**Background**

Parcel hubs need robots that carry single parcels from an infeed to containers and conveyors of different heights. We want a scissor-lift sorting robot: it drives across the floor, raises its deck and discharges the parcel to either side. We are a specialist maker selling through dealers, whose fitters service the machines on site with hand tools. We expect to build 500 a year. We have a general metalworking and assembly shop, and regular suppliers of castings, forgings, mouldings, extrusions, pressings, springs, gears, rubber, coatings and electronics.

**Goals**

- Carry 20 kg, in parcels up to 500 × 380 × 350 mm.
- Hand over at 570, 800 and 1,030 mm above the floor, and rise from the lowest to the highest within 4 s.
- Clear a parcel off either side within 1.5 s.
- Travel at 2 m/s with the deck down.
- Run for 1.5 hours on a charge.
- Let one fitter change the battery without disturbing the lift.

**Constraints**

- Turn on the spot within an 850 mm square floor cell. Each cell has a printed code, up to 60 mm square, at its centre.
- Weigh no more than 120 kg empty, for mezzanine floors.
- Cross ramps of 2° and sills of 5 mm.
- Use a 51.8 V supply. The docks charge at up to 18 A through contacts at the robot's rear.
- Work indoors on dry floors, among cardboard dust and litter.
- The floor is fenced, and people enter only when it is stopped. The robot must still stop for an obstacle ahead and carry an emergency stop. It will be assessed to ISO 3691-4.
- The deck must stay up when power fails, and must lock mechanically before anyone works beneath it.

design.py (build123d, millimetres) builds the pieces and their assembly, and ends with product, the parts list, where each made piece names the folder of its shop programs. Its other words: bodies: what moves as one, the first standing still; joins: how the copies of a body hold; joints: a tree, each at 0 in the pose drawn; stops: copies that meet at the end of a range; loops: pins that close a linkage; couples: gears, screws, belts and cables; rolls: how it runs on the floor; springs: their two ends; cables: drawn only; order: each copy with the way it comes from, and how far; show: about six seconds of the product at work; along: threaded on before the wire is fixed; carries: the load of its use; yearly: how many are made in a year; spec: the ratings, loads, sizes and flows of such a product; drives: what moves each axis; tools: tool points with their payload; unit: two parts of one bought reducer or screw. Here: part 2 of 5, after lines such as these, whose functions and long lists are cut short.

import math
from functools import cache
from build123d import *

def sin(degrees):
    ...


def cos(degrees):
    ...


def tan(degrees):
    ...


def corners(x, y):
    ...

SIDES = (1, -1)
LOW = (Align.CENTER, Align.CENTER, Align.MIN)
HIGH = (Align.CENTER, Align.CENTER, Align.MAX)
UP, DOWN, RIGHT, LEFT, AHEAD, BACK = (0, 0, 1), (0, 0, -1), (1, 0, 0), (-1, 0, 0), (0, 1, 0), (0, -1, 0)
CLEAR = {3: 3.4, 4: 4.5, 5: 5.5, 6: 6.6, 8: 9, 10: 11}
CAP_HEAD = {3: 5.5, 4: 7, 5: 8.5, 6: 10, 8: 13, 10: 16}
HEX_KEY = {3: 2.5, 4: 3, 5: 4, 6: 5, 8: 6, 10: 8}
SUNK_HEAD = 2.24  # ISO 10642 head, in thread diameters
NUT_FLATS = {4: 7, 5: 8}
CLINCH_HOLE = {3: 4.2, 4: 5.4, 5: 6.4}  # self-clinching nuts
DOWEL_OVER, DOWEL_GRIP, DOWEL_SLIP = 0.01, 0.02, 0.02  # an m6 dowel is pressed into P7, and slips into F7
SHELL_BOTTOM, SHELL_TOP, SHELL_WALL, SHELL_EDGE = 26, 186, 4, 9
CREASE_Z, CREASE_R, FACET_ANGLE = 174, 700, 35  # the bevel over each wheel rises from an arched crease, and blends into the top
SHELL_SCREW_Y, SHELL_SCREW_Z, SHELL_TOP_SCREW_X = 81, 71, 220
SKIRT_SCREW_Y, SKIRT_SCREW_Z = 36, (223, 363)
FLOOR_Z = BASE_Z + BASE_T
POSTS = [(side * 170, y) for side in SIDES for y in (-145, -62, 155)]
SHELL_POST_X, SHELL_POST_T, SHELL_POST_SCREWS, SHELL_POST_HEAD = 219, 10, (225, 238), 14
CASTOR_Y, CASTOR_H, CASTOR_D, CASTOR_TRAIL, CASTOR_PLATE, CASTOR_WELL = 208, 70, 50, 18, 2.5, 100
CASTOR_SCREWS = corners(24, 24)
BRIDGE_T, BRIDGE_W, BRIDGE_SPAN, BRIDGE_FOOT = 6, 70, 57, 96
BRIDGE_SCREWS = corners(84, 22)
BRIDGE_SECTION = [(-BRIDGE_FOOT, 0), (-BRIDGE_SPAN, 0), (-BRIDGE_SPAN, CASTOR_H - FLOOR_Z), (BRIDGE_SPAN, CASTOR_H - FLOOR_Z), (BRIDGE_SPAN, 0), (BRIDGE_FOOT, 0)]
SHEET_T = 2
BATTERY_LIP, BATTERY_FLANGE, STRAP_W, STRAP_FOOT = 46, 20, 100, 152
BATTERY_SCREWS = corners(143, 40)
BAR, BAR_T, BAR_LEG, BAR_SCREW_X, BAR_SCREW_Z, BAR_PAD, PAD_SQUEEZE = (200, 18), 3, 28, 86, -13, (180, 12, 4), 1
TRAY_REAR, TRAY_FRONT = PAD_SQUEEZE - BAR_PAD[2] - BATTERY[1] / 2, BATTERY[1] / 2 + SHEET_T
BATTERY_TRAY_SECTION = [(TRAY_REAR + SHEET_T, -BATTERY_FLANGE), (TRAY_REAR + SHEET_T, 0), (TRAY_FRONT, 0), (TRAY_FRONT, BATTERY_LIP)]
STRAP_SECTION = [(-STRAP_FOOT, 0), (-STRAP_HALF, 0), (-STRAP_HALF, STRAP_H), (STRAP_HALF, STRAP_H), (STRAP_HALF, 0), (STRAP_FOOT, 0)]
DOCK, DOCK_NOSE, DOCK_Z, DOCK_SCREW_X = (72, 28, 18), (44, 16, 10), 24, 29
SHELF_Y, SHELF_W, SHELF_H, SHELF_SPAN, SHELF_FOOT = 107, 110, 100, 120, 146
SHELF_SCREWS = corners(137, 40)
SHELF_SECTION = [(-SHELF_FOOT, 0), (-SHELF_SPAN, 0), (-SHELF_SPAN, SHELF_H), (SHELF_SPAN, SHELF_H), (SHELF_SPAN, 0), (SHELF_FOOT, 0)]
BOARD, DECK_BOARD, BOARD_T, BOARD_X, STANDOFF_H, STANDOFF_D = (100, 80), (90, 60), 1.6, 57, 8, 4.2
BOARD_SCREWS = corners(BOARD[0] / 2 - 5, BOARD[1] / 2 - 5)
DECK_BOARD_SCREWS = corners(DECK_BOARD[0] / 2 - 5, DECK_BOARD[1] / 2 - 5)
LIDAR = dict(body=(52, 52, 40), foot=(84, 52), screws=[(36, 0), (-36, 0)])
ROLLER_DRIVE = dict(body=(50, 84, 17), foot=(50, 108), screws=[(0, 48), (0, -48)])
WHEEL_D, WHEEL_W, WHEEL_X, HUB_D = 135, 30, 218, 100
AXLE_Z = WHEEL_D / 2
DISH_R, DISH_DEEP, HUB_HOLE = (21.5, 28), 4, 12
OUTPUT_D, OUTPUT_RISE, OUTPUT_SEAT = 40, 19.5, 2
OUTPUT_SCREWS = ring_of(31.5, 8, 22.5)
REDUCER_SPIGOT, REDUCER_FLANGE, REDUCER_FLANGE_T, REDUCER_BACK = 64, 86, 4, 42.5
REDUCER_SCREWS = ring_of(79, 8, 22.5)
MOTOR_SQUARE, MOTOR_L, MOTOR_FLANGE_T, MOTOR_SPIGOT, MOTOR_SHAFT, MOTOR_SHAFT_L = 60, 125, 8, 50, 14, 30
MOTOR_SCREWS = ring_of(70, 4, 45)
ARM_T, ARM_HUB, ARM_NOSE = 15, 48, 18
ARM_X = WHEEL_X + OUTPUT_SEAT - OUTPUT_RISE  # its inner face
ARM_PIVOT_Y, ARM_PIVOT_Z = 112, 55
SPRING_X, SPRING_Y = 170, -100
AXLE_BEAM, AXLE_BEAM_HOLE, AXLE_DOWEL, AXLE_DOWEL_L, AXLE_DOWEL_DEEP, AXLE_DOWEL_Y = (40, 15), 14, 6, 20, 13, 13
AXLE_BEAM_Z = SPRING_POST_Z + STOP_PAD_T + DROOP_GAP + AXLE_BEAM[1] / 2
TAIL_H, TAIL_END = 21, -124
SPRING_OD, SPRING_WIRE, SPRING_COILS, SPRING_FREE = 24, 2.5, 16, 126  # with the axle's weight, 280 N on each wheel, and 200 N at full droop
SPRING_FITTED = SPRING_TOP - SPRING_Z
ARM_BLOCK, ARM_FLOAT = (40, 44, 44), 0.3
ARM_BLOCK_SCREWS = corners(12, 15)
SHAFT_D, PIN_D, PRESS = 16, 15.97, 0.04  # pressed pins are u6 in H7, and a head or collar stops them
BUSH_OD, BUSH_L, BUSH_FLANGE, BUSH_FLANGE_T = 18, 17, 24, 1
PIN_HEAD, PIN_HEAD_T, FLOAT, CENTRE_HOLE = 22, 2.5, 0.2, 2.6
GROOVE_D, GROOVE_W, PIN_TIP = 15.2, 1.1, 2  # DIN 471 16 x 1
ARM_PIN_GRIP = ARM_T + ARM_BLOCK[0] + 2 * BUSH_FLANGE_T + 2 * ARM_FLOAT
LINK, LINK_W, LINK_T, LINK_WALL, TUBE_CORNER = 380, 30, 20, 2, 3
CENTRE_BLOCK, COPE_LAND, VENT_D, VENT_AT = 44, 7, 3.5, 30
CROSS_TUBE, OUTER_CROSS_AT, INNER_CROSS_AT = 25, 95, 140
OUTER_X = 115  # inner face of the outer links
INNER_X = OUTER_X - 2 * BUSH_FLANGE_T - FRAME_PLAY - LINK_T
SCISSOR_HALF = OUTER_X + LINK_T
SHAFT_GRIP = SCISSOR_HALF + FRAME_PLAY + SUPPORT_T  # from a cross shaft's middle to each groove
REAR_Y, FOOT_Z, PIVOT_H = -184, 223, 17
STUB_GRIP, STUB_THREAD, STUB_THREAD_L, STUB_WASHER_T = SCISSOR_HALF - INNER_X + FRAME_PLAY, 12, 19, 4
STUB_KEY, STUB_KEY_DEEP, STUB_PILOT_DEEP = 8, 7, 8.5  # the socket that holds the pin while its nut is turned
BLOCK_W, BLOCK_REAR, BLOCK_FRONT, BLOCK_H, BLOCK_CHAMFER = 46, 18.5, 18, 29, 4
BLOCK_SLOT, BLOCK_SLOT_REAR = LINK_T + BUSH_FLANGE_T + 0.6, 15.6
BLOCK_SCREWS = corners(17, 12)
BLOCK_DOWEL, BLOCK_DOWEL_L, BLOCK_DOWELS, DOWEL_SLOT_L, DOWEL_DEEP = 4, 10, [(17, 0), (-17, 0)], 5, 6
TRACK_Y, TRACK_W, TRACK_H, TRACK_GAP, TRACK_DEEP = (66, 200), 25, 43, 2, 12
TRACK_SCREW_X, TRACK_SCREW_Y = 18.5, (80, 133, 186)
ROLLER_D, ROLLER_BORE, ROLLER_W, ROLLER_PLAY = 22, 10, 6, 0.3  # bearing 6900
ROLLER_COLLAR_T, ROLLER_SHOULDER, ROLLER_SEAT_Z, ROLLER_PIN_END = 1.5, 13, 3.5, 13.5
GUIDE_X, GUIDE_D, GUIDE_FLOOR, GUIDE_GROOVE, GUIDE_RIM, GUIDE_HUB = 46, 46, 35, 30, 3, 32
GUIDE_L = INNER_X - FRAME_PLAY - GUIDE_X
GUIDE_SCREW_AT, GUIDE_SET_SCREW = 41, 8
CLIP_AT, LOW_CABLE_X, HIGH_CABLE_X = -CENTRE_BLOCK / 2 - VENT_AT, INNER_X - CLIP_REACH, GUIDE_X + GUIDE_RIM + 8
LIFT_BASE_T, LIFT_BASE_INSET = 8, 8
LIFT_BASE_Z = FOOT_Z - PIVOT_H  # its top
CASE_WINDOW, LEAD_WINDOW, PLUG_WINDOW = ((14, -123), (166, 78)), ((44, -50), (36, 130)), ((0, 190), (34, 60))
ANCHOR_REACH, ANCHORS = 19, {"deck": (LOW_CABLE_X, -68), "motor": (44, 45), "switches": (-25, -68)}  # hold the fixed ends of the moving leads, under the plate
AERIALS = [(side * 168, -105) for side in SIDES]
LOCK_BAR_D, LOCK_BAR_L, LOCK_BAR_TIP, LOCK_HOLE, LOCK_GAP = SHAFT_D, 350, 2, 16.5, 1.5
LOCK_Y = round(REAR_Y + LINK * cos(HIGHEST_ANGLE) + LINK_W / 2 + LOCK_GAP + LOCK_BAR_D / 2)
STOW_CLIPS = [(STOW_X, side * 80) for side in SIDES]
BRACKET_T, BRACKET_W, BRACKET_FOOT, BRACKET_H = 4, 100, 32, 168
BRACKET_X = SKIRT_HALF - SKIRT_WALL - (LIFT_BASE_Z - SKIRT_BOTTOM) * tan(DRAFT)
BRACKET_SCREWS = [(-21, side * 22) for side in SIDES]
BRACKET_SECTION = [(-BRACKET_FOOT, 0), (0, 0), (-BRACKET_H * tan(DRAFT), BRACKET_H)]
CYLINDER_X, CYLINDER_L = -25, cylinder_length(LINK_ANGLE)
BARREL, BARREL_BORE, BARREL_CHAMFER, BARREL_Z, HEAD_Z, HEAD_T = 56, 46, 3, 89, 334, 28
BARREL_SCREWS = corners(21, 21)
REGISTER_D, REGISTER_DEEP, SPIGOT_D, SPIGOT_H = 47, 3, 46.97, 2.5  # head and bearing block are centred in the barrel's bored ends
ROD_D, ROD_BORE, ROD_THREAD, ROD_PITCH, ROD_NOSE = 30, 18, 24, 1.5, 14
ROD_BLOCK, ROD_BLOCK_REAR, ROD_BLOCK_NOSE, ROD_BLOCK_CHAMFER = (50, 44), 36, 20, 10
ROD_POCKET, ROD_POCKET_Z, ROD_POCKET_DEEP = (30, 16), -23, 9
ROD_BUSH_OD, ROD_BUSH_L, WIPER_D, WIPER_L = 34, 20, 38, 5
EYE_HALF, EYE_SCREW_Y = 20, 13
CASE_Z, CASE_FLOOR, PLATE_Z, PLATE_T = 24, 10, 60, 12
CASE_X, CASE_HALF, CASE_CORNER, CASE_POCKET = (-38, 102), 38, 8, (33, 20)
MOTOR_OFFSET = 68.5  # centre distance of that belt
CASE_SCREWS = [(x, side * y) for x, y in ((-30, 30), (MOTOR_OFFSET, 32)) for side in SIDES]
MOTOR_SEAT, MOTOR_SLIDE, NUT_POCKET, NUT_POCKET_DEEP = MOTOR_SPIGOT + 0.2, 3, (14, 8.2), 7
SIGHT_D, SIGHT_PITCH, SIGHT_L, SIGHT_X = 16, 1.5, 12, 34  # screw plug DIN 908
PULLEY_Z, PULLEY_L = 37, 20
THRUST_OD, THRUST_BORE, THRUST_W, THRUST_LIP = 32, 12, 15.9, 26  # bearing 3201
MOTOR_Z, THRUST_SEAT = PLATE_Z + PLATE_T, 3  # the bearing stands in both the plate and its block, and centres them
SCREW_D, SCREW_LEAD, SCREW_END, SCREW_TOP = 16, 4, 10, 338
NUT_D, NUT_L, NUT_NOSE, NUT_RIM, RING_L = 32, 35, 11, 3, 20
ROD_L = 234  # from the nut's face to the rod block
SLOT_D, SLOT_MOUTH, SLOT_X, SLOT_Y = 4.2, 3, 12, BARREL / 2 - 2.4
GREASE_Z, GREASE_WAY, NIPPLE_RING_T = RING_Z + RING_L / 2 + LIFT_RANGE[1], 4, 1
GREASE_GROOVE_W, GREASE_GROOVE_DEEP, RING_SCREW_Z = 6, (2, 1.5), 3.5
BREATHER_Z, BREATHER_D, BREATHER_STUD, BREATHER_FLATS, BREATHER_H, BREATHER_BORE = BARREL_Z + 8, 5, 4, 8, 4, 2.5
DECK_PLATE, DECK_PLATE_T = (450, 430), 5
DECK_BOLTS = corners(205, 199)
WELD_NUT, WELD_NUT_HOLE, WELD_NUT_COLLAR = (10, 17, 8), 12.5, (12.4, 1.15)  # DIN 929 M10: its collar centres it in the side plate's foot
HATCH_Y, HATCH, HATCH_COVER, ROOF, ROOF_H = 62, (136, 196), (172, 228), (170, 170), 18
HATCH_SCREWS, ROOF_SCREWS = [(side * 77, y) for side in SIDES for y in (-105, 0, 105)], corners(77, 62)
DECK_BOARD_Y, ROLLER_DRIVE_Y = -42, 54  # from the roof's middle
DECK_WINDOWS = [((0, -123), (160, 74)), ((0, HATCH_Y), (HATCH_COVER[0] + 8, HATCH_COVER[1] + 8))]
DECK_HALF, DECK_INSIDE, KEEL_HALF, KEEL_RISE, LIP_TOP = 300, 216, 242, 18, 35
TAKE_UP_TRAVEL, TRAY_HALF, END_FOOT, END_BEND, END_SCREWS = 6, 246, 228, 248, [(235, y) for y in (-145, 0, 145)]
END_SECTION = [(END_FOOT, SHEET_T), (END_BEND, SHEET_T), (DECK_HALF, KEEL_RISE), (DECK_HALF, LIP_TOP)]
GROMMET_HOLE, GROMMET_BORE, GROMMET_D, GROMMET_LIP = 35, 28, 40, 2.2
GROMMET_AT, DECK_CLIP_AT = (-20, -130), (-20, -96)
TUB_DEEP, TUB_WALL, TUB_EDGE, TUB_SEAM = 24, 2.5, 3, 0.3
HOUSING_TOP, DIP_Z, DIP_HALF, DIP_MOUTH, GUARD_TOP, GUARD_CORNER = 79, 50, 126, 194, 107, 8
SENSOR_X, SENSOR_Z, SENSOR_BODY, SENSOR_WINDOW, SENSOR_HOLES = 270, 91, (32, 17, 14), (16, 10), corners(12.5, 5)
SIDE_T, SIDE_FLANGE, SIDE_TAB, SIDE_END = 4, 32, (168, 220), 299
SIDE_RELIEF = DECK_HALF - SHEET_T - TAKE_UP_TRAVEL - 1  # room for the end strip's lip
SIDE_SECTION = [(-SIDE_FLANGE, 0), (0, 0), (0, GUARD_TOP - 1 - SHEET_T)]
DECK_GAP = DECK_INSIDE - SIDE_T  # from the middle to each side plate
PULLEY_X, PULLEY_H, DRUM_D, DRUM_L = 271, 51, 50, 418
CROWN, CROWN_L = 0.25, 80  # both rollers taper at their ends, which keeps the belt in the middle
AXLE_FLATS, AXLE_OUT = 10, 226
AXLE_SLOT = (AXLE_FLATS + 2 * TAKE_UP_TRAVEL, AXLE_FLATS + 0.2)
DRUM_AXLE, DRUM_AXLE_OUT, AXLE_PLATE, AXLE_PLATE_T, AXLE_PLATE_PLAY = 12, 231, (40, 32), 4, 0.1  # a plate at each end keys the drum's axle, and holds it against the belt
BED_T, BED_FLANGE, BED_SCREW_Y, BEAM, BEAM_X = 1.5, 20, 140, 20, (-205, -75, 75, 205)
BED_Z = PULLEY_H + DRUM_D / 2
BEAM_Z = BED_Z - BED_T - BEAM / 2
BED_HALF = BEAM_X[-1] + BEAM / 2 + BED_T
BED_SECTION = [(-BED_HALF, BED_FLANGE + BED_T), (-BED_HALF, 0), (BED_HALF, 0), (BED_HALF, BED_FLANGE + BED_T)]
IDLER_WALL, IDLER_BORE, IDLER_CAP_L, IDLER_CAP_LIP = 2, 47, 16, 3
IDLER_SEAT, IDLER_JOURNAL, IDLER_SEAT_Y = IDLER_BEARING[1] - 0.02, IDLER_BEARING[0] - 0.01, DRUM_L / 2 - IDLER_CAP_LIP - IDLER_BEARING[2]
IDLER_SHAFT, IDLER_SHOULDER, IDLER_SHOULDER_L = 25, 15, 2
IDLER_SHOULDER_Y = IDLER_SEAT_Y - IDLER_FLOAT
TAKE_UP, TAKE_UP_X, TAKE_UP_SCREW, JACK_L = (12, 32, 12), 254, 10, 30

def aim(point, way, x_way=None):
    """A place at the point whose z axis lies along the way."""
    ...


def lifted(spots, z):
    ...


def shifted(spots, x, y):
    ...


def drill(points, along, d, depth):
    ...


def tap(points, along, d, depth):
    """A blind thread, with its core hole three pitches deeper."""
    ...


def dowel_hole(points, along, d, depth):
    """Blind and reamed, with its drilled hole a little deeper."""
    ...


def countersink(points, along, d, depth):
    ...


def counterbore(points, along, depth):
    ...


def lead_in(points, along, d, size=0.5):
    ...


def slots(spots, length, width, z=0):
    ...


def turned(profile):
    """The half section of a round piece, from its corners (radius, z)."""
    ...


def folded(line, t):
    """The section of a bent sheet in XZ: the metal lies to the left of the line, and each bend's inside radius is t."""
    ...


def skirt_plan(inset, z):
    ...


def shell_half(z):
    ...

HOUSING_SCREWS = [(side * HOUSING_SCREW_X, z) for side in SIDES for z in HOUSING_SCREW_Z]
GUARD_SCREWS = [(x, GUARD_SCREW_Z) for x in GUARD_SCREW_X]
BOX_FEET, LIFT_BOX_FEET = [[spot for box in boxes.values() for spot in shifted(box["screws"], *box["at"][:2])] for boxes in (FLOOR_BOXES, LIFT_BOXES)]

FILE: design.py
@cache
def make_shell_post():
    """Stands behind the shell beside a wheel; it lies flat, x outward and y up from the base plate."""
    top, bevel = SHELL_TOP - SHELL_WALL - FLOOR_Z, CREASE_Z - 14
    head = [(SHELL_TOP_SCREW_X + side * SHELL_POST_HEAD / 2, top) for side in SIDES]
    with BuildPart() as post:
        with BuildSketch():
            Polygon((SHELL_POST_X, 0), (shell_half(FLOOR_Z) - SHELL_WALL, 0), (shell_half(bevel) - SHELL_WALL, bevel - FLOOR_Z), *head, (head[1][0], bevel - FLOOR_Z), (SHELL_POST_X, top - 50), align=None)
        extrude(amount=SHELL_POST_T / 2, both=True)
        tap([(x, 0, 0) for x in SHELL_POST_SCREWS], AHEAD, 4, 12)
        tap([(SHELL_TOP_SCREW_X, top, 0)], BACK, 4, 12)
        tap([(shell_half(FLOOR_Z) - SHELL_WALL, SHELL_SCREW_Z - FLOOR_Z, 0)], LEFT, 4, 12)
    return post.part


@cache
def make_castor_bridge():
    with BuildPart() as bridge:
        extrude(folded(BRIDGE_SECTION, BRIDGE_T), amount=BRIDGE_W / 2, both=True)
        drill(lifted(BRIDGE_SCREWS, 0), UP, CLEAR[6], BRIDGE_T)
        drill(lifted(CASTOR_SCREWS, CASTOR_H - FLOOR_Z), UP, 5, BRIDGE_T)
        drill(lifted(LIDAR["screws"], CASTOR_H - FLOOR_Z), UP, 4, BRIDGE_T)
    return bridge.part


BAR_NUTS = [(TRAY_REAR, side * BAR_SCREW_X, SHEET_T + BAR_SCREW_Z) for side in SIDES]
DOCK_SCREWS = [(TRAY_FRONT - SHEET_T, side * DOCK_SCREW_X, SHEET_T + DOCK_Z) for side in SIDES]


@cache
def make_battery_tray():
    """Its x runs forward, and its y across the robot."""
    with BuildPart() as tray:
        extrude(folded(BATTERY_TRAY_SECTION, SHEET_T), amount=STRAP_FOOT, both=True)
        with BuildSketch(Plane.YZ.offset(TRAY_FRONT)):
            with Locations((0, SHEET_T + DOCK_Z)):
                RectangleRounded(DOCK_NOSE[0] + 0.6, DOCK_NOSE[1] + 0.6, 3.3)
        extrude(amount=-SHEET_T, mode=Mode.SUBTRACT)
        drill([(y, x, 0) for x, y in BATTERY_SCREWS], UP, CLEAR[5], SHEET_T)
        drill(BAR_NUTS, RIGHT, CLINCH_HOLE[5], SHEET_T)
        countersink(DOCK_SCREWS, RIGHT, 3, SHEET_T)
    return tray.part


@cache
def make_battery_bar():
    """Shuts the battery in; it lies flat, y up from the battery's underside."""
    with BuildPart() as bar:
        with BuildSketch() as outline:
            with Locations((0, 1)):
                Rectangle(*BAR, align=(Align.CENTER, Align.MIN))
            with Locations(*[(side * BAR_SCREW_X, BAR_SCREW_Z - 8) for side in SIDES]):
                Rectangle(BAR_LEG, BAR[1] - BAR_SCREW_Z, align=(Align.CENTER, Align.MIN))
            fillet(outline.vertices(), 3)
        extrude(amount=BAR_T)
        drill([(side * BAR_SCREW_X, BAR_SCREW_Z, 0) for side in SIDES], UP, CLEAR[5], BAR_T)
    return bar.part


@cache
def make_battery_strap():
    with BuildPart() as strap:
        extrude(folded(STRAP_SECTION, SHEET_T), amount=STRAP_W / 2, both=True)
        drill(lifted(BATTERY_SCREWS, 0), UP, CLEAR[5], SHEET_T)
    return strap.part


SHELF_STANDOFFS = [spot for side in SIDES for spot in shifted(BOARD_SCREWS, side * BOARD_X, 0)]


@cache
def make_board_shelf():
    with BuildPart() as shelf:
        extrude(folded(SHELF_SECTION, SHEET_T), amount=SHELF_W / 2, both=True)
        drill(lifted(SHELF_SCREWS, 0), UP, CLEAR[5], SHEET_T)
        drill(lifted(SHELF_STANDOFFS, SHELF_H), UP, STANDOFF_D, SHEET_T)
    return shelf.part


def bare_board(size, screws):
    with BuildPart() as board:
        with BuildSketch():
            Rectangle(*size)
            with Locations(*screws):
                Circle(1.6, mode=Mode.SUBTRACT)
        extrude(amount=BOARD_T)
    return board.part


@cache
def make_controller_board():
    return bare_board(BOARD, BOARD_SCREWS)


@cache
def make_safety_board():
    return bare_board(BOARD, BOARD_SCREWS)


@cache
def make_deck_board():
    return bare_board(DECK_BOARD, DECK_BOARD_SCREWS)


# ---------------------------------------------------------------- drive units

HUB_SEAT = WHEEL_W - DISH_DEEP


@cache
def make_wheel_hub():
    r = HUB_D / 2
    with BuildPart() as hub:
        revolve(turned([(HUB_HOLE / 2, OUTPUT_SEAT), (OUTPUT_D / 2, OUTPUT_SEAT), (OUTPUT_D / 2, 0.5), (OUTPUT_D / 2 + 0.5, 0), (r, 0), (r, WHEEL_W),
                        (DISH_R[1], WHEEL_W), (DISH_R[0], HUB_SEAT), (HUB_HOLE / 2, HUB_SEAT)]), Axis.Z)
        counterbore(lifted(OUTPUT_SCREWS, HUB_SEAT), DOWN, HUB_SEAT)
    return hub.part


@cache
def make_tyre():
    with BuildPart() as tyre:
        Cylinder(WHEEL_D / 2, WHEEL_W, align=LOW)
        fillet(tyre.edges().filter_by(GeomType.CIRCLE), 4)
        Hole(HUB_D / 2)
    return tyre.part


ARM_PIVOT, ARM_TAIL = (ARM_PIVOT_Y, ARM_PIVOT_Z - AXLE_Z), (SPRING_Y, AXLE_BEAM_Z - AXLE_Z)
ARM_DOWELS = shifted([(side * AXLE_DOWEL_Y, 0) for side in SIDES], *ARM_TAIL)


@cache
def make_drive_arm():
    """Lies flat about the wheel's axis: x forward, y up"""
    with BuildPart() as arm:
        with BuildSketch() as outline:
            Circle(ARM_HUB)
            with Locations((0, ARM_PIVOT[1])):
                SlotCenterPoint((ARM_PIVOT_Y / 2, 0), (ARM_PIVOT_Y, 0), 2 * ARM_NOSE)
            with Locations((TAIL_END / 2, ARM_TAIL[1])):
                RectangleRounded(-TAIL_END, TAIL_H, 3)
            fillet(outline.vertices().filter_by(lambda v: abs(math.hypot(v.X, v.Y) - ARM_HUB) < 0.01 and abs(v.Y) > 0.1), 10)
        extrude(amount=ARM_T)
        for spot, d in (((0, 0), REDUCER_SPIGOT), (ARM_PIVOT, SHAFT_D)):
            drill([(*spot, 0)], UP, d, ARM_T)
            lead_in([(*spot, 0)], UP, d)
            lead_in([(*spot, ARM_T)], DOWN, d)
        drill(lifted(REDUCER_SCREWS, 0), UP, 4, ARM_T)
        drill([(*ARM_TAIL, 0)], UP, CLEAR[8], ARM_T)
        drill(lifted(ARM_DOWELS, 0), UP, AXLE_DOWEL + DOWEL_SLIP, ARM_T)
    return arm.part


@cache
def make_axle_beam():
    with BuildPart() as beam:
        Box(2 * ARM_X, *AXLE_BEAM)
        with Locations(*[(side * SPRING_X, 0) for side in SIDES]):
            Hole(AXLE_BEAM_HOLE / 2)
        for side in SIDES:
            tap([(side * ARM_X, 0, 0)], (-side, 0, 0), 8, 17)
            drill([(side * ARM_X, end * AXLE_DOWEL_Y, 0) for end in SIDES], (-side, 0, 0), AXLE_DOWEL - DOWEL_GRIP, AXLE_DOWEL_DEEP)
    return beam.part


@cache
def make_arm_block():
    with BuildPart() as block:
        Box(*ARM_BLOCK, align=LOW)
        for side in SIDES:
            mouth = [(side * ARM_BLOCK[0] / 2, 0, ARM_PIVOT_Z - FLOOR_Z)]
            drill(mouth, (-side, 0, 0), BUSH_OD, ARM_BLOCK[0])
            lead_in(mouth, (-side, 0, 0), BUSH_OD)
        tap(lifted(ARM_BLOCK_SCREWS, 0), UP, 6, 13)
    return block.part


def pin_head():
    return [(0, -PIN_HEAD_T), (PIN_HEAD / 2 - 0.5, -PIN_HEAD_T), (PIN_HEAD / 2, 0.5 - PIN_HEAD_T), (PIN_HEAD / 2, 0)]


def centred(profile):
    """The half section with a 60 degree centre hole in its end."""
    end = profile[-1][1]
    return [*profile[:-1], (CENTRE_HOLE * tan(30), end), (0, end - CENTRE_HOLE)]


def clip_end(r, z, groove=GROOVE_D, tip=PIN_TIP):
    """The end of a shaft from its circlip groove, which begins at z."""
    end = z + GROOVE_W + tip
    return [(r, z), (groove / 2, z), (groove / 2, z + GROOVE_W), (r, z + GROOVE_W), (r, end - 0.6), (r - 0.6, end), (0, end)]


@cache
def make_arm_pin():
    seat = (SHAFT_D + PRESS) / 2
    with BuildPart() as pin:
        revolve(turned([*pin_head(), (seat, 0), (seat, ARM_T - 0.5), (PIN_D / 2, ARM_T), *centred(clip_end(PIN_D / 2, ARM_PIN_GRIP))]), Axis.Z)
    return pin.part


@cache
def make_arm_spring():
    with BuildPart() as spring:
        Cylinder(SPRING_OD / 2, SPRING_FITTED, align=LOW)
        Hole(SPRING_OD / 2 - SPRING_WIRE)
    return spring.part


# ---------------------------------------------------------------- scissor

LINK_TUBE_L = LINK / 2 - CENTRE_BLOCK / 2 - COPE_LAND


def box_section(w, h):
    with BuildSketch(Plane.YZ) as section:
        RectangleRounded(w, h, TUBE_CORNER)
        RectangleRounded(w - 2 * LINK_WALL, h - 2 * LINK_WALL, TUBE_CORNER - LINK_WALL, mode=Mode.SUBTRACT)
    return section.sketch


@cache
def make_link_tube():
    """Half a link, from the centre block to the boss that its end is coped to."""
    with BuildPart() as tube:
        extrude(box_section(LINK_W, LINK_T), amount=LINK_TUBE_L, dir=RIGHT)
        with Locations((LINK_TUBE_L + COPE_LAND, 0, 0)):
            Cylinder(LINK_W / 2, LINK_T, mode=Mode.SUBTRACT)
        drill([(VENT_AT, 0, LINK_T / 2)], DOWN, VENT_D, LINK_WALL)
    return tube.part


@cache
def make_link_boss():
    with BuildPart() as boss:
        Cylinder(LINK_W / 2, LINK_T)
        Hole(BUSH_OD / 2)
        chamfer(boss.edges().filter_by(GeomType.CIRCLE), 0.5)
    return boss.part


@cache
def make_centre_block():
    with BuildPart() as block:
        Box(CENTRE_BLOCK, LINK_W, LINK_T)
        Hole(BUSH_OD / 2)
        chamfer(block.edges().filter_by(GeomType.CIRCLE), 0.5)
    return block.part


def cross_tube(half, vent=0):
    with BuildPart() as tube:
        extrude(box_section(CROSS_TUBE, CROSS_TUBE), amount=half, both=True)
        drill([(vent, 0, CROSS_TUBE / 2)], DOWN, VENT_D, LINK_WALL)
    return tube.part


@cache
def make_outer_cross_tube():
    return cross_tube(OUTER_X, HIGH_CABLE_X)


@cache
def make_inner_cross_tube():
    return cross_tube(INNER_X)


@cache
def make_cross_shaft():
    """From bright bar that is sold quenched and tempered: the cylinder bends its shaft to 310 MPa."""
    end = clip_end(SHAFT_D / 2, SHAFT_GRIP)
    with BuildPart() as shaft:
        revolve(turned([*[(r, -z) for r, z in end[::-1]], *end]), Axis.Z)
    return shaft.part


@cache
def make_stub_pin():
    r, end = STUB_THREAD / 2, STUB_GRIP + STUB_THREAD_L
    relief = [(r, STUB_GRIP), (r, STUB_GRIP + 2), (r - 1.2, STUB_GRIP + 2), (r - 1.2, STUB_GRIP + 5), (r, STUB_GRIP + 5)]
    with BuildPart() as pin:
        revolve(turned([*pin_head(), (PIN_D / 2, 0), (PIN_D / 2, STUB_GRIP - 0.3), (PIN_D / 2 - 0.3, STUB_GRIP), *relief, *centred([(r, end - 1.2), (r - 1.2, end), (0, end)])]), Axis.Z)
        drill([(0, 0, -PIN_HEAD_T)], UP, STUB_KEY, STUB_PILOT_DEEP)
        hex_socket(STUB_KEY, STUB_KEY_DEEP - PIN_HEAD_T, STUB_KEY_DEEP)
    return pin.part


@cache
def make_clevis_pin():
    with BuildPart() as pin:
        revolve(turned([*pin_head(), (PIN_D / 2, 0), *centred(clip_end(PIN_D / 2, BLOCK_W + FLOAT))]), Axis.Z)
    return pin.part


@cache
def make_roller_pin():
    """Pressed into a link's boss, whose outer face is z = 0"""
    seat, journal, clip = (BUSH_OD + PRESS) / 2, ROLLER_BORE / 2, ROLLER_SEAT_Z + ROLLER_W
    with BuildPart() as pin:
        revolve(turned([(0, -LINK_T), (seat - 0.5, -LINK_T), (seat, 1 - LINK_T), (seat, 0), (PIN_HEAD / 2, 0), (PIN_HEAD / 2, ROLLER_COLLAR_T), (ROLLER_SHOULDER / 2, ROLLER_COLLAR_T),
                        (ROLLER_SHOULDER / 2, ROLLER_SEAT_Z), (journal, ROLLER_SEAT_Z), *clip_end(journal, clip, 9.6, ROLLER_PIN_END - clip - GROOVE_W)]), Axis.Z)
    return pin.part


def block_outline():
    with BuildSketch(Plane.XY.offset(-PIVOT_H)) as outline:
        with Locations((0, -BLOCK_REAR)):
            Rectangle(BLOCK_W, BLOCK_REAR + BLOCK_FRONT, align=(Align.CENTER, Align.MIN))
        chamfer(outline.vertices(), BLOCK_CHAMFER)
    return outline.sketch


def dowel_slot():
    return slots(BLOCK_DOWELS[1:], DOWEL_SLOT_L, BLOCK_DOWEL + DOWEL_SLIP, -PIVOT_H)


@cache
def make_pivot_block():
    """A fork about its pin's middle; it is screwed down on the face z = -PIVOT_H."""
    with BuildPart() as block:
        extrude(block_outline(), amount=BLOCK_H, dir=UP)
        with BuildSketch(Plane.XY.offset(-PIVOT_H)):
            with Locations((0, -BLOCK_SLOT_REAR)):
                Rectangle(BLOCK_SLOT, 2 * BLOCK_W, align=(Align.CENTER, Align.MIN))
        extrude(amount=BLOCK_H, mode=Mode.SUBTRACT)
        drill([(BLOCK_W / 2, 0, 0)], LEFT, SHAFT_D, BLOCK_W)
        for side in SIDES:
            lead_in([(side * BLOCK_W / 2, 0, 0)], (-side, 0, 0), SHAFT_D)
        tap(lifted(BLOCK_SCREWS, -PIVOT_H), UP, 6, 14)
        dowel_hole(lifted(BLOCK_DOWELS[:1], -PIVOT_H), UP, BLOCK_DOWEL + DOWEL_SLIP, DOWEL_DEEP)
        extrude(dowel_slot(), amount=DOWEL_DEEP, mode=Mode.SUBTRACT)
    return block.part


TRACK_MIDDLE, TRACK_L = sum(TRACK_Y) / 2, TRACK_Y[1] - TRACK_Y[0]
TRACK_SCREWS = [(TRACK_SCREW_X, y - TRACK_MIDDLE) for y in TRACK_SCREW_Y]


@cache
def make_roller_track():
    """Stands on z = 0 with its groove open to -x."""
    with BuildPart() as track:
        Box(TRACK_W, TRACK_L, TRACK_H, align=(Align.MIN, Align.CENTER, Align.MIN))
        with Locations((0, 0, PIVOT_H)):
            Box(2 * TRACK_DEEP, TRACK_L, ROLLER_D + ROLLER_PLAY, mode=Mode.SUBTRACT)
        counterbore(lifted(TRACK_SCREWS, TRACK_H), DOWN, TRACK_H)
    return track.part


LOCK_HOLES = [(TRACK_W, side * (LOCK_Y - TRACK_MIDDLE), PIVOT_H) for side in SIDES]


@cache
def make_foot_track():
    """A roller track with a hole for the lock bar, and a second so that it fits left and right"""
    with BuildPart() as track:
        add(make_roller_track())
        drill(LOCK_HOLES, LEFT, LOCK_HOLE, TRACK_W)
        lead_in(LOCK_HOLES, LEFT, LOCK_HOLE, 1)
    return track.part


@cache
def make_lock_bar():
    with BuildPart() as bar:
        Cylinder(LOCK_BAR_D / 2, LOCK_BAR_L)
        chamfer(bar.edges().filter_by(GeomType.CIRCLE), LOCK_BAR_TIP)
    return bar.part


@cache
def make_cable_guide():
    r, floor, hub, bore, far = GUIDE_D / 2, GUIDE_FLOOR / 2, GUIDE_HUB / 2, SHAFT_D / 2 + 0.1, GUIDE_RIM + GUIDE_GROOVE
    with BuildPart() as guide:
        revolve(turned([(bore, 0), (r, 0), (r, GUIDE_RIM), (floor, GUIDE_RIM), (floor, far), (r, far), (r, far + GUIDE_RIM), (hub, far + GUIDE_RIM), (hub, GUIDE_L), (bore, GUIDE_L)]), Axis.Z)
        drill([(hub, 0, GUIDE_SCREW_AT)], LEFT, 4, hub)
    return guide.part


def block_x(link_x, flange):
    """The middle of the fork for a link that begins at link_x and has its bush's flange on that side."""
    return link_x + LINK_T / 2 + flange * BUSH_FLANGE_T / 2


FOOT_BLOCKS = [block_x(INNER_X, 1), -block_x(INNER_X, 1), CYLINDER_X + BUSH_FLANGE_T / 2]
TOP_BLOCKS = [side * block_x(OUTER_X, -1) for side in SIDES]
FOOT_TRACK_X, TOP_TRACK_X = SCISSOR_HALF + TRACK_GAP, INNER_X + LINK_T + TRACK_GAP
FOOT_BLOCK_FEET = [spot for x in FOOT_BLOCKS for spot in shifted(BLOCK_SCREWS, x, REAR_Y)]
TOP_BLOCK_FEET = [spot for x in TOP_BLOCKS for spot in shifted(BLOCK_SCREWS, x, REAR_Y)]
FOOT_DOWELS, TOP_DOWELS = [[spot for x in blocks for spot in shifted(BLOCK_DOWELS, x, REAR_Y)] for blocks in (FOOT_BLOCKS, TOP_BLOCKS)]
BRACKET_FEET = [(side * (BRACKET_X + x), y) for side in SIDES for x, y in BRACKET_SCREWS]


def track_feet(x):
    return [(side * (x + TRACK_SCREW_X), y) for side in SIDES for y in TRACK_SCREW_Y]


LIFT_BASE_THREADS = ((AERIALS, 6), (track_feet(FOOT_TRACK_X) + BRACKET_FEET, 5), ([*LIFT_BOX_FEET, *ANCHORS.values(), *STOW_CLIPS], 4))


@cache
def make_lift_base():
    with BuildPart() as plate:
        extrude(skirt_plan(LIFT_BASE_INSET, 0), amount=LIFT_BASE_T, dir=UP)
        with BuildSketch():
            for middle, size in (CASE_WINDOW, LEAD_WINDOW, PLUG_WINDOW):
                with Locations(middle):
                    RectangleRounded(*size, 8)
        extrude(amount=LIFT_BASE_T, mode=Mode.SUBTRACT)
        for spots, d in ((POSTS, CLEAR[8]), (FOOT_BLOCK_FEET, CLEAR[6]), (FOOT_DOWELS, BLOCK_DOWEL - DOWEL_GRIP), *LIFT_BASE_THREADS):
            drill(lifted(spots, 0), UP, d, LIFT_BASE_T)
    return plate.part


@cache
def make_skirt_bracket():
    with BuildPart() as bracket:
        extrude(folded(BRACKET_SECTION, BRACKET_T), amount=BRACKET_W / 2, both=True)
        drill(lifted(BRACKET_SCREWS, 0), UP, CLEAR[5], BRACKET_T)
        drill([(1, side * SKIRT_SCREW_Y, z - LIFT_BASE_Z) for side in SIDES for z in SKIRT_SCREW_Z], LEFT, 4, 10)
    return bracket.part


# ---------------------------------------------------------------- lift cylinder


@cache
def make_cylinder_eye():
    """Lies flat about its pin, with its foot toward +y"""
    r = LINK_W / 2
    lean = math.degrees(math.atan2(EYE_HALF, CASE_Z) - math.asin(r / math.hypot(EYE_HALF, CASE_Z)))
    with BuildPart() as eye:
        with BuildSketch():
            with BuildLine():
                Polyline((r * cos(lean), -r * sin(lean)), (EYE_HALF, CASE_Z), (-EYE_HALF, CASE_Z), (-r * cos(lean), -r * sin(lean)))
                ThreePointArc((-r * cos(lean), -r * sin(lean)), (0, -r), (r * cos(lean), -r * sin(lean)))
            make_face()
        extrude(amount=LINK_T)
        drill([(0, 0, 0)], UP, BUSH_OD, LINK_T)
        lead_in([(0, 0, LINK_T)], DOWN, BUSH_OD)
        tap([(side * EYE_SCREW_Y, CASE_Z, LINK_T / 2) for side in SIDES], BACK, 5, 9.5)
    return eye.part


def case_outline():
    with BuildSketch() as outline:
        with Locations((sum(CASE_X) / 2, 0)):
            RectangleRounded(CASE_X[1] - CASE_X[0], 2 * CASE_HALF, CASE_CORNER)
    return outline.sketch


def belt_loop(r1, r2):
    """The room inside a belt round the screw's pulley and the motor's."""
    slant = math.degrees(math.asin((r1 - r2) / MOTOR_OFFSET))
    a, b = (r1 * sin(slant), r1 * cos(slant)), (MOTOR_OFFSET + r2 * sin(slant), r2 * cos(slant))
    with BuildSketch() as loop:
        with BuildLine():
            Line(a, b)
            ThreePointArc(b, (MOTOR_OFFSET + r2, 0), (b[0], -b[1]))
            Line((b[0], -b[1]), (a[0], -a[1]))
            ThreePointArc((a[0], -a[1]), (-r1, 0), a)
        make_face()
    return loop.sketch


CASE_H = PLATE_Z - CASE_Z
EYE_SCREWS = [(0, side * EYE_SCREW_Y) for side in SIDES]
SIGHT_AT = (SIGHT_X, -CASE_HALF, PULLEY_Z + PULLEY_L / 2 - CASE_Z)
MOTOR_SLOTS = shifted(MOTOR_SCREWS, MOTOR_OFFSET, 0)


@cache
def make_belt_case():
    with BuildPart() as case:
        extrude(case_outline(), amount=CASE_H)
        extrude(Pos(0, 0, CASE_FLOOR) * belt_loop(*CASE_POCKET), amount=CASE_H, dir=UP, mode=Mode.SUBTRACT)
        counterbore(lifted(EYE_SCREWS, CASE_FLOOR), DOWN, CASE_FLOOR)
        drill(lifted(CASE_SCREWS, 0), UP, CLEAR[5], CASE_H)
        drill([SIGHT_AT], AHEAD, SIGHT_D, CASE_HALF)
    return case.part

def motor_seat():
    return slots([(MOTOR_OFFSET, 0)], MOTOR_SEAT + MOTOR_SLIDE, MOTOR_SEAT)


def motor_slots():
    return slots(MOTOR_SLOTS, CLEAR[5] + MOTOR_SLIDE, CLEAR[5])


@cache
def make_motor_plate():
    with BuildPart() as plate:
        extrude(case_outline(), amount=PLATE_T)
        extrude(motor_seat(), amount=PLATE_T, mode=Mode.SUBTRACT)
        chamfer(plate.faces().sort_by(Axis.Z)[-1].inner_wires()[0].edges(), 0.4)
        extrude(motor_slots(), amount=PLATE_T, mode=Mode.SUBTRACT)
        extrude(slots(MOTOR_SLOTS, *NUT_POCKET), amount=NUT_POCKET_DEEP, mode=Mode.SUBTRACT)
        drill([(0, 0, 0)], UP, THRUST_LIP, PLATE_T)
        drill([(0, 0, PLATE_T)], DOWN, THRUST_OD, THRUST_SEAT)
        lead_in([(0, 0, PLATE_T)], DOWN, THRUST_OD)
        counterbore(lifted(BARREL_SCREWS, 0), UP, PLATE_T)
        drill(lifted(CASE_SCREWS, 0), UP, 5, PLATE_T)
    return plate.part


def barrel_outline():
    with BuildSketch() as outline:
        Rectangle(BARREL, BARREL)
        chamfer(outline.vertices(), BARREL_CHAMFER)
    return outline.sketch


def spigot(z, way):
    with Locations(aim((0, 0, z), way)):
        Cylinder(SPIGOT_D / 2, SPIGOT_H, align=LOW)


BEARING_BLOCK_T = BARREL_Z - MOTOR_Z


@cache
def make_bearing_block():
    with BuildPart() as block:
        extrude(barrel_outline(), amount=BEARING_BLOCK_T)
        spigot(BEARING_BLOCK_T, UP)
        drill([(0, 0, 0)], UP, THRUST_LIP, BEARING_BLOCK_T + SPIGOT_H)
        drill([(0, 0, 0)], UP, THRUST_OD, THRUST_W - THRUST_SEAT)
        lead_in([(0, 0, 0)], UP, THRUST_OD)
        drill(lifted(BARREL_SCREWS, 0), UP, CLEAR[5], BEARING_BLOCK_T)
    return block.part


def barrel_section():
    with BuildSketch() as section:
        add(barrel_outline())
        with Locations(*[(side * SLOT_X, SLOT_Y) for side in SIDES]):
            Circle(SLOT_D / 2, mode=Mode.SUBTRACT)
            Rectangle(SLOT_MOUTH, SLOT_D, align=(Align.CENTER, Align.MIN), mode=Mode.SUBTRACT)
    return section.sketch


@cache
def make_barrel():
    length = HEAD_Z - BARREL_Z
    with BuildPart() as barrel:
        extrude(barrel_section(), amount=length)
        drill([(0, 0, 0)], UP, BARREL_BORE, length)
        for z, way in ((0, UP), (length, DOWN)):
            drill([(0, 0, z)], way, REGISTER_D, REGISTER_DEEP)
            lead_in([(0, 0, z)], way, REGISTER_D)
            tap(lifted(BARREL_SCREWS, z), way, 5, 16)
        drill([(-BARREL / 2, 0, GREASE_Z - BARREL_Z)], RIGHT, 6, BARREL / 2)
        drill([(-BARREL / 2, 0, BREATHER_Z - BARREL_Z)], RIGHT, BREATHER_D, BARREL / 2)
    return barrel.part


@cache
def make_cylinder_head():
    """It lies on the barrel at z = 0."""
    with BuildPart() as head:
        extrude(barrel_outline(), amount=HEAD_T)
        spigot(0, DOWN)
        drill([(0, 0, -SPIGOT_H)], UP, ROD_D + 1, HEAD_T + SPIGOT_H)
        for z, way, d, depth in ((-SPIGOT_H, UP, ROD_BUSH_OD, ROD_BUSH_L), (HEAD_T, DOWN, WIPER_D, WIPER_L)):
            drill([(0, 0, z)], way, d, depth)
            lead_in([(0, 0, z)], way, d)
        counterbore(lifted(BARREL_SCREWS, HEAD_T), DOWN, HEAD_T)
    return head.part


ROD_SOCKET, RING_D, RING_BORE = NUT_NOSE + 4, BARREL_BORE - 0.4, NUT_D - 0.08


@cache
def make_push_rod():
    r, bore, thread, end = ROD_D / 2, ROD_BORE / 2, ROD_THREAD / 2, ROD_L + ROD_NOSE
    socket = [(bore, ROD_SOCKET + 8), (thread - ROD_PITCH / 2, ROD_SOCKET + 8), (thread - ROD_PITCH / 2, ROD_SOCKET), (thread, ROD_SOCKET), (thread, 0)]
    nose = [(thread - 1, ROD_L), (thread - 1, ROD_L + 3), (thread, ROD_L + 3), (thread, end - 1), (thread - 1, end), (bore, end)]
    with BuildPart() as rod:
        revolve(turned([*socket, (r - 0.5, 0), (r, 0.5), (r, ROD_L - 1), (r - 0.5, ROD_L), *nose]), Axis.Z)
    return rod.part


@cache
def make_guide_ring():
    with BuildPart() as ring:
        Cylinder(RING_D / 2, RING_L, align=LOW)
        Hole(RING_BORE / 2)
        chamfer(ring.edges().filter_by(GeomType.CIRCLE), 0.5)
        with BuildSketch(Plane.XZ):
            for r, deep in zip((RING_D / 2, RING_BORE / 2), GREASE_GROOVE_DEEP):
                with Locations((r, RING_L / 2)):
                    Rectangle(2 * deep, GREASE_GROOVE_W)
        revolve(axis=Axis.Z, mode=Mode.SUBTRACT)
        drill([(0, 0, RING_SCREW_Z)], RIGHT, 3, BARREL_BORE)
        drill([(0, 0, RING_L / 2)], LEFT, GREASE_WAY, BARREL_BORE)
    return ring.part


def rod_pocket(side):
    with BuildSketch(Plane.YZ.offset(side * ROD_BLOCK[0] / 2)) as pocket:
        with Locations((0, ROD_POCKET_Z)):
            RectangleRounded(*ROD_POCKET, 5)
    return pocket.sketch


@cache
def make_rod_block():
    """About the shaft that it grips, which runs along x."""
    with BuildPart() as block:
        with BuildSketch(Plane.YZ) as outline:
            with Locations((0, -ROD_BLOCK_REAR)):
                Rectangle(ROD_BLOCK[1], ROD_BLOCK_REAR + ROD_BLOCK_NOSE, align=(Align.CENTER, Align.MIN))
            chamfer(outline.vertices().group_by(Axis.Y)[-1], ROD_BLOCK_CHAMFER)
        extrude(amount=ROD_BLOCK[0] / 2, both=True)
        for side in SIDES:
            drill([(side * ROD_BLOCK[0] / 2, 0, 0)], (-side, 0, 0), BUSH_OD, ROD_BLOCK[0])
            lead_in([(side * ROD_BLOCK[0] / 2, 0, 0)], (-side, 0, 0), BUSH_OD)
            extrude(rod_pocket(side), amount=ROD_POCKET_DEEP, dir=(-side, 0, 0), mode=Mode.SUBTRACT)
        drill([(0, 0, -ROD_BLOCK_REAR)], UP, ROD_THREAD, ROD_NOSE + 3)
        drill([(0, 0, -ROD_BLOCK_REAR)], UP, ROD_THREAD - ROD_PITCH, ROD_NOSE + 7)
    return block.part


# ---------------------------------------------------------------- belt deck

ROLLER_DRIVE_FEET = [(y, x + ROLLER_DRIVE_Y) for x, y in ROLLER_DRIVE["screws"]]
DECK_STANDOFFS = shifted(DECK_BOARD_SCREWS, 0, DECK_BOARD_Y)
ROOF_POSTS = shifted(ROOF_SCREWS, 0, HATCH_Y)
TRAY_NUTS = shifted(HATCH_SCREWS, 0, HATCH_Y)


@cache
def make_deck_plate():
    with BuildPart() as plate:
        with BuildSketch():
            RectangleRounded(*DECK_PLATE, 6)
            for middle, size in DECK_WINDOWS:
                with Locations(middle):
                    RectangleRounded(*size, 15, mode=Mode.SUBTRACT)
        extrude(amount=DECK_PLATE_T)
        for spots, d in ((DECK_BOLTS, CLEAR[10]), (TOP_BLOCK_FEET, CLEAR[6]), (TOP_DOWELS, BLOCK_DOWEL - DOWEL_GRIP), (track_feet(TOP_TRACK_X), 5)):
            drill(lifted(spots, 0), UP, d, DECK_PLATE_T)
    return plate.part


@cache
def make_deck_tray():
    with BuildPart() as tray:
        with BuildSketch():
            RectangleRounded(2 * TRAY_HALF, 2 * DECK_INSIDE, 2)
            with Locations(*[(x, REAR_Y) for x in TOP_BLOCKS]):  # room for the heads of the pivot blocks' screws
                RectangleRounded(50, 40, 6, mode=Mode.SUBTRACT)
            with Locations((0, HATCH_Y)):
                RectangleRounded(*HATCH, 10, mode=Mode.SUBTRACT)
            with Locations(*[(side * x, y) for side in SIDES for x, y in END_SCREWS]):
                SlotCenterToCenter(2 * TAKE_UP_TRAVEL, CLEAR[3], mode=Mode.SUBTRACT)
        extrude(amount=SHEET_T)
        for spots, d in ((DECK_BOLTS, CLEAR[10]), (track_feet(TOP_TRACK_X), CLEAR[6]), (ROOF_POSTS, STANDOFF_D), (TRAY_NUTS, CLINCH_HOLE[3]), ([GROMMET_AT], GROMMET_HOLE), ([DECK_CLIP_AT], VENT_D)):
            drill(lifted(spots, 0), UP, d, SHEET_T)
    return tray.part


@cache
def make_end_strip():
    """Shuts the deck under a roller, and guards the belt's nip; its foot lies on the tray."""
    with BuildPart() as strip:
        extrude(folded(END_SECTION, SHEET_T), amount=DECK_INSIDE - TUB_SEAM, both=True)
        drill(lifted(END_SCREWS, SHEET_T), UP, CLINCH_HOLE[3], SHEET_T)
    return strip.part


def sheet_panel(size, *holes):
    with BuildPart() as panel:
        with BuildSketch():
            RectangleRounded(*size, 12)
        extrude(amount=SHEET_T)
        for spots, d in holes:
            drill(lifted(spots, 0), UP, d, SHEET_T)
    return panel.part


@cache
def make_hatch_cover():
    return sheet_panel(HATCH_COVER, (HATCH_SCREWS, CLEAR[3]))


@cache
def make_board_roof():
    return sheet_panel(ROOF, (ROOF_SCREWS, CLEAR[3]), (DECK_STANDOFFS, STANDOFF_D), (ROLLER_DRIVE_FEET, CLINCH_HOLE[4]))


SENSOR_SCREWS = [spot for side in SIDES for spot in shifted(SENSOR_HOLES, side * SENSOR_X, SENSOR_Z)]
TAKE_UP_FEET = [(side * TAKE_UP_X, PULLEY_H + way * TAKE_UP_SCREW) for side in SIDES for way in SIDES]


@cache
def make_side_plate():
    """Its outer face is x = 0, its y runs along the deck, and it stands on the tray."""
    top, foot = SIDE_SECTION[-1][1], 3 * SIDE_T
    right = [(SIDE_TAB[0], foot), (SIDE_TAB[0], -1), (SIDE_TAB[1], -1), (SIDE_TAB[1], foot), (KEEL_HALF + 20, foot), (SIDE_RELIEF, KEEL_RISE + 2), (SIDE_RELIEF, LIP_TOP - 1), (SIDE_END, LIP_TOP - 1), (SIDE_END, top)]
    with BuildPart() as plate:
        extrude(folded(SIDE_SECTION, SIDE_T), amount=DECK_HALF, both=True)
        with BuildSketch(Plane.YZ) as outline:
            Polygon(*right, *[(-y, z) for y, z in right[::-1]], align=None)
            fillet(outline.vertices().group_by(Axis.Y)[-1], GUARD_CORNER - 1)
            with Locations(*[(side * PULLEY_X, PULLEY_H - SHEET_T) for side in SIDES]):
                RectangleRounded(*AXLE_SLOT, 1.5, mode=Mode.SUBTRACT)
            with Locations(*[(side * SENSOR_X, SENSOR_Z - SHEET_T) for side in SIDES]):
                RectangleRounded(*SENSOR_WINDOW, 1.5, mode=Mode.SUBTRACT)
        extrude(amount=2 * SIDE_FLANGE, both=True, mode=Mode.INTERSECT)
        for spots, d in (([(x, BEAM_Z) for x in BEAM_X], CLEAR[6]), (HOUSING_SCREWS + TAKE_UP_FEET, 4)):
            drill([(0, y, z - SHEET_T) for y, z in spots], LEFT, d, SIDE_T)
        countersink([(-SIDE_T, y, z - SHEET_T) for y, z in SENSOR_SCREWS + GUARD_SCREWS], RIGHT, 3, SIDE_T)  # no head stands in a parcel's way
        drill([(y - DECK_INSIDE, x, 0) for x, y in DECK_BOLTS if y > 0], UP, WELD_NUT_HOLE, SIDE_T)
    return plate.part


@cache
def make_bed_beam():
    with BuildPart() as beam:
        with BuildSketch(Plane.XZ):
            RectangleRounded(BEAM, BEAM, 2)
        extrude(amount=DECK_GAP, both=True)
        for side in SIDES:
            tap([(0, side * DECK_GAP, 0)], (0, -side, 0), 6, 16)
            drill([(BEAM / 2, side * BED_SCREW_Y, 0)], LEFT, 4, BEAM)
    return beam.part


@cache
def make_slider_bed():
    """Lies upside down: the belt slides on z = 0"""
    with BuildPart() as bed:
        extrude(folded(BED_SECTION, BED_T), amount=DECK_GAP - 1, both=True)
        drill([(BED_HALF, side * BED_SCREW_Y, BED_Z - BEAM_Z) for side in SIDES], LEFT, CLEAR[4], 2 * BED_HALF)
    return bed.part


IDLER_TUBE_L, IDLER_PLUG = DRUM_L - 4, IDLER_BORE + 0.08


def crowned(length):
    half = [(DRUM_D / 2, length / 2 - CROWN_L), (DRUM_D / 2 - CROWN, length / 2), (0, length / 2)]
    return turned([*[(r, -z) for r, z in half[::-1]], *half])


@cache
def make_idler_tube():
    with BuildPart() as tube:
        revolve(crowned(IDLER_TUBE_L), Axis.Z)
        Hole(DRUM_D / 2 - IDLER_WALL)
        for side in SIDES:  # seats for the caps
            drill([(0, 0, side * IDLER_TUBE_L / 2)], (0, 0, -side), IDLER_BORE, IDLER_CAP_L)
            lead_in([(0, 0, side * IDLER_TUBE_L / 2)], (0, 0, -side), IDLER_BORE, 0.3)
    return tube.part


@cache
def make_idler_cap():
    """Its outer face is z = 0."""
    rim, plug, seat, flange = DRUM_D / 2 - CROWN, IDLER_PLUG / 2, IDLER_SEAT / 2, (DRUM_L - IDLER_TUBE_L) / 2
    with BuildPart() as cap:
        revolve(turned([(seat - 2.5, 0), (rim, 0), (rim, flange), (plug, flange), (plug, IDLER_CAP_L - 1.5), (plug - 0.6, IDLER_CAP_L),
                        (seat + 0.5, IDLER_CAP_L), (seat, IDLER_CAP_L - 0.5), (seat, IDLER_CAP_LIP), (seat - 2.5, IDLER_CAP_LIP)]), Axis.Z)
    return cap.part


def idler_shaft_end():
    """From the bar outward: a shoulder that meets the inner ring only, the journal, and the end that lies in the side plate's slot."""
    r, journal, end, body = IDLER_SHAFT / 2, IDLER_JOURNAL / 2, AXLE_FLATS / 2, IDLER_SHOULDER_Y - IDLER_SHOULDER_L
    return [(r, body - 1), (r - 1, body), (IDLER_SHOULDER / 2, body), (IDLER_SHOULDER / 2, IDLER_SHOULDER_Y), (journal, IDLER_SHOULDER_Y),
            (journal, DECK_GAP - 0.7), (journal - 0.5, DECK_GAP - FLOAT), (end, DECK_GAP - FLOAT), (end, AXLE_OUT - 0.5), (end - 0.5, AXLE_OUT)]


@cache
def make_idler_shaft():
    half = [*idler_shaft_end(), (0, AXLE_OUT)]
    with BuildPart() as shaft:
        revolve(turned([*[(r, -z) for r, z in half[::-1]], *half]), Axis.Z)
    return shaft.part


@cache
def make_take_up_block():
    with BuildPart() as block:
        Box(*TAKE_UP, align=LOW)
        drill([(0, side * TAKE_UP_SCREW, 0) for side in SIDES], UP, CLEAR[4], TAKE_UP[2])
        drill([(TAKE_UP[0] / 2, 0, TAKE_UP[2] / 2)], LEFT, 5, TAKE_UP[0])
    return block.part


AXLE_PLATE_SCREWS = [(TAKE_UP_X - PULLEY_X, side * TAKE_UP_SCREW) for side in SIDES]


@cache
def make_axle_plate():
    """Lies flat about the drum's axis, with its screws toward -x"""
    with BuildPart() as plate:
        with BuildSketch():
            with Locations((AXLE_PLATE[1] / 2 - AXLE_PLATE[0] / 2, 0)):
                RectangleRounded(*AXLE_PLATE, 4)
        extrude(amount=AXLE_PLATE_T)
        with BuildSketch():
            Circle(DRUM_AXLE / 2 + AXLE_PLATE_PLAY)
            Rectangle(2 * DRUM_AXLE, AXLE_FLATS + 2 * AXLE_PLATE_PLAY, mode=Mode.INTERSECT)
        extrude(amount=AXLE_PLATE_T, mode=Mode.SUBTRACT)
        drill(lifted(AXLE_PLATE_SCREWS, 0), UP, CLEAR[4], AXLE_PLATE_T)
    return plate.part


# ---------------------------------------------------------------- bought parts: outsides only, threads plain


def hex_socket(d, top, depth):
    with BuildSketch(Plane.XY.offset(top)) as socket:
        RegularPolygon(d / 2, 6, major_radius=False)
    extrude(socket.sketch, amount=-depth, mode=Mode.SUBTRACT)


def shank(d, length):
    return [(0, -length), (0.4 * d, -length), (d / 2, 0.1 * d - length)]


@cache
def cap_screw(d, length):
    r = CAP_HEAD[d] / 2
    with BuildPart() as screw:
        revolve(turned([*shank(d, length), (d / 2, 0), (r, 0), (r, 0.9 * d), (r - 0.1 * d, d), (0, d)]), Axis.Z)
        hex_socket(HEX_KEY[d], d, 0.55 * d)
    return screw.part


@cache
def button_screw(d, length):
    with BuildPart() as screw:
        revolve(turned([*shank(d, length), (d / 2, 0), (0.95 * d, 0), (0.95 * d, 0.1 * d), (0.75 * d, 0.35 * d), (0.4 * d, 0.55 * d), (0, 0.55 * d)]), Axis.Z)
        hex_socket(0.6 * d, 0.55 * d, 0.35 * d)
    return screw.part


@cache
def sunk_screw(d, length):
    with BuildPart() as screw:
        revolve(turned([*shank(d, length), (d / 2, (1 - SUNK_HEAD) * d / 2), (SUNK_HEAD * d / 2, 0), (0, 0)]), Axis.Z)
        hex_socket(0.6 * d, 0, 0.35 * d)
    return screw.part


@cache
def set_screw(d, length):
    with BuildPart() as screw:
        revolve(turned([*shank(d, length), (d / 2, 0), (0, 0)]), Axis.Z)
        hex_socket(d / 2, 0, 2)
    return screw.part


@cache
def hex_nut(d, flats, height, collar=0):
    with BuildPart() as nut:
        with BuildSketch():
            RegularPolygon(flats / 2, 6, major_radius=False)
        extrude(amount=height)
        if collar:
            Cylinder(0.45 * flats, height + collar, align=LOW)
        Hole(d / 2)
    return nut.part


@cache
def make_weld_nut():
    """It bears on z = 0, with its collar in the hole."""
    with BuildPart() as nut:
        add(hex_nut(*WELD_NUT))
        Cylinder(WELD_NUT_COLLAR[0] / 2, WELD_NUT_COLLAR[1], align=HIGH)
        Hole(WELD_NUT[0] / 2)
    return nut.part


@cache
def sleeve(bore, outside, length):
    with BuildPart() as ring:
        Cylinder(outside / 2, length, align=LOW)
        Hole(bore / 2)
    return ring.part


@cache
def insert(d, outside, length):
    with BuildPart() as ring:
        Cylinder(outside / 2, length, align=HIGH)
        Hole(d / 2)
    return ring.part


@cache
def clinch_nut(d, outside, height):
    """Its body lies on z = 0, and its shank is pressed into the sheet."""
    with BuildPart() as nut:
        Cylinder(outside / 2, height, align=LOW)
        Cylinder(CLINCH_HOLE[d] / 2, 0.9, align=HIGH)
        Hole(d / 2)
    return nut.part


PILLAR_STUD, PILLAR_THREAD = 8, 10


@cache
def pillar(d, length):
    """A hexagon standoff whose shoulder seats on z = 0."""
    with BuildPart() as post:
        with BuildSketch():
            RegularPolygon(NUT_FLATS[d] / 2, 6, major_radius=False)
        extrude(amount=length)
        revolve(turned([*shank(d, PILLAR_STUD), (d / 2, 0), (0, 0)]), Axis.Z)
        drill([(0, 0, length)], DOWN, d, PILLAR_THREAD)
    return post.part


@cache
def dowel(d, length):
    with BuildPart() as pin:
        Cylinder((d + DOWEL_OVER) / 2, length)
        chamfer(pin.edges().filter_by(GeomType.CIRCLE), 0.1 * d)
    return pin.part


@cache
def make_grease_nipple():
    """Its hexagon seats on z = 0."""
    with BuildPart() as nipple:
        with BuildSketch():
            RegularPolygon(3.5, 6, major_radius=False)
        extrude(amount=3)
        revolve(turned([*shank(6, 5.5), (3, 0), (2.4, 3), (2.4, 6), (3.25, 7.5), (3.25, 8.5), (2, 10.5), (0, 10.5)]), Axis.Z)
    return nipple.part


@cache
def make_breather():
    """Its hexagon seats on z = 0."""
    with BuildPart() as breather:
        with BuildSketch():
            RegularPolygon(BREATHER_FLATS / 2, 6, major_radius=False)
        extrude(amount=BREATHER_H)
        revolve(turned([*shank(BREATHER_D, BREATHER_STUD), (BREATHER_D / 2, 0), (0, 0)]), Axis.Z)
        Hole(BREATHER_BORE / 2)
    return breather.part


@cache
def make_sight_plug():
    with BuildPart() as plug:
        revolve(turned([*shank(SIGHT_D, SIGHT_L), (SIGHT_D / 2, 0), (10.5, 0), (10.5, 3), (0, 3)]), Axis.Z)
        hex_socket(8, 3, 7.5)
    return plug.part


@cache
def bearing_inner(bore, outside, width):
    return sleeve(bore, bore + 0.32 * (outside - bore), width)


@cache
def bearing_outer(bore, outside, width):
    return sleeve(bore + 0.32 * (outside - bore) + 0.1, outside, width)


@cache
def circlip(groove, lug):
    inner = groove / 2
    with BuildPart() as ring:
        with BuildSketch():
            with Locations((0, 0.4)):
                Circle(inner + 1.8)
            with Locations((0, -inner - lug / 2 + 1)):
                Rectangle(10, lug + 1)
            Circle(inner, mode=Mode.SUBTRACT)
            Rectangle(3.2, inner + 2 * lug, align=(Align.CENTER, Align.MAX), mode=Mode.SUBTRACT)
            with Locations((-3.3, 1.2 - inner - lug / 2), (3.3, 1.2 - inner - lug / 2)):
                Circle(0.6, mode=Mode.SUBTRACT)
        extrude(amount=1)
    return ring.part


@cache
def make_pivot_bush():
    """Its flange lies on z = 0."""
    bore, r = SHAFT_D / 2 + 0.03, BUSH_OD / 2
    with BuildPart() as bush:
        revolve(turned([(bore, BUSH_FLANGE_T), (bore, BUSH_FLANGE_T - BUSH_L), (r, BUSH_FLANGE_T - BUSH_L), (r, 0), (BUSH_FLANGE / 2, 0), (BUSH_FLANGE / 2, BUSH_FLANGE_T)]), Axis.Z)
    return bush.part


KEY = {MOTOR_SHAFT: (5, 2), SCREW_END: (3, 1.2)}  # DIN 6885: width, and height above the shaft


def key(d, z0, z1, play=0, mode=Mode.ADD):
    with Locations((0, 0, z0)):
        Box(d / 2 + KEY[d][1] + 3 * play, KEY[d][0] + play, z1 - z0, align=(Align.MIN, Align.CENTER, Align.MIN), mode=mode)


@cache
def make_motor_case():
    """Its flange is z = 0; brake and encoder lie in the rear cap, the socket faces -y."""
    with BuildPart() as case:
        with BuildSketch():
            RectangleRounded(MOTOR_SQUARE, MOTOR_SQUARE, 4)
        extrude(amount=-MOTOR_L)
        with BuildSketch(Plane.XY.offset(-MOTOR_FLANGE_T)):
            with Locations(*corners(MOTOR_SQUARE / 2, MOTOR_SQUARE / 2)):
                RectangleRounded(21, 21, 5)
        extrude(amount=-MOTOR_L, mode=Mode.SUBTRACT)
        Cylinder(MOTOR_SPIGOT / 2 - 0.02, 3, align=LOW)
        with Locations((0, -MOTOR_SQUARE / 2 - 5, 20 - MOTOR_L)):
            Box(24, 10, 28)
        drill(lifted(MOTOR_SCREWS, 0), DOWN, CLEAR[5], MOTOR_FLANGE_T)
        drill([(0, 0, 3)], DOWN, MOTOR_SHAFT + 0.1, 10)
        drill([(0, 0, -7)], DOWN, 30.2, MOTOR_L - 45)
    return case.part
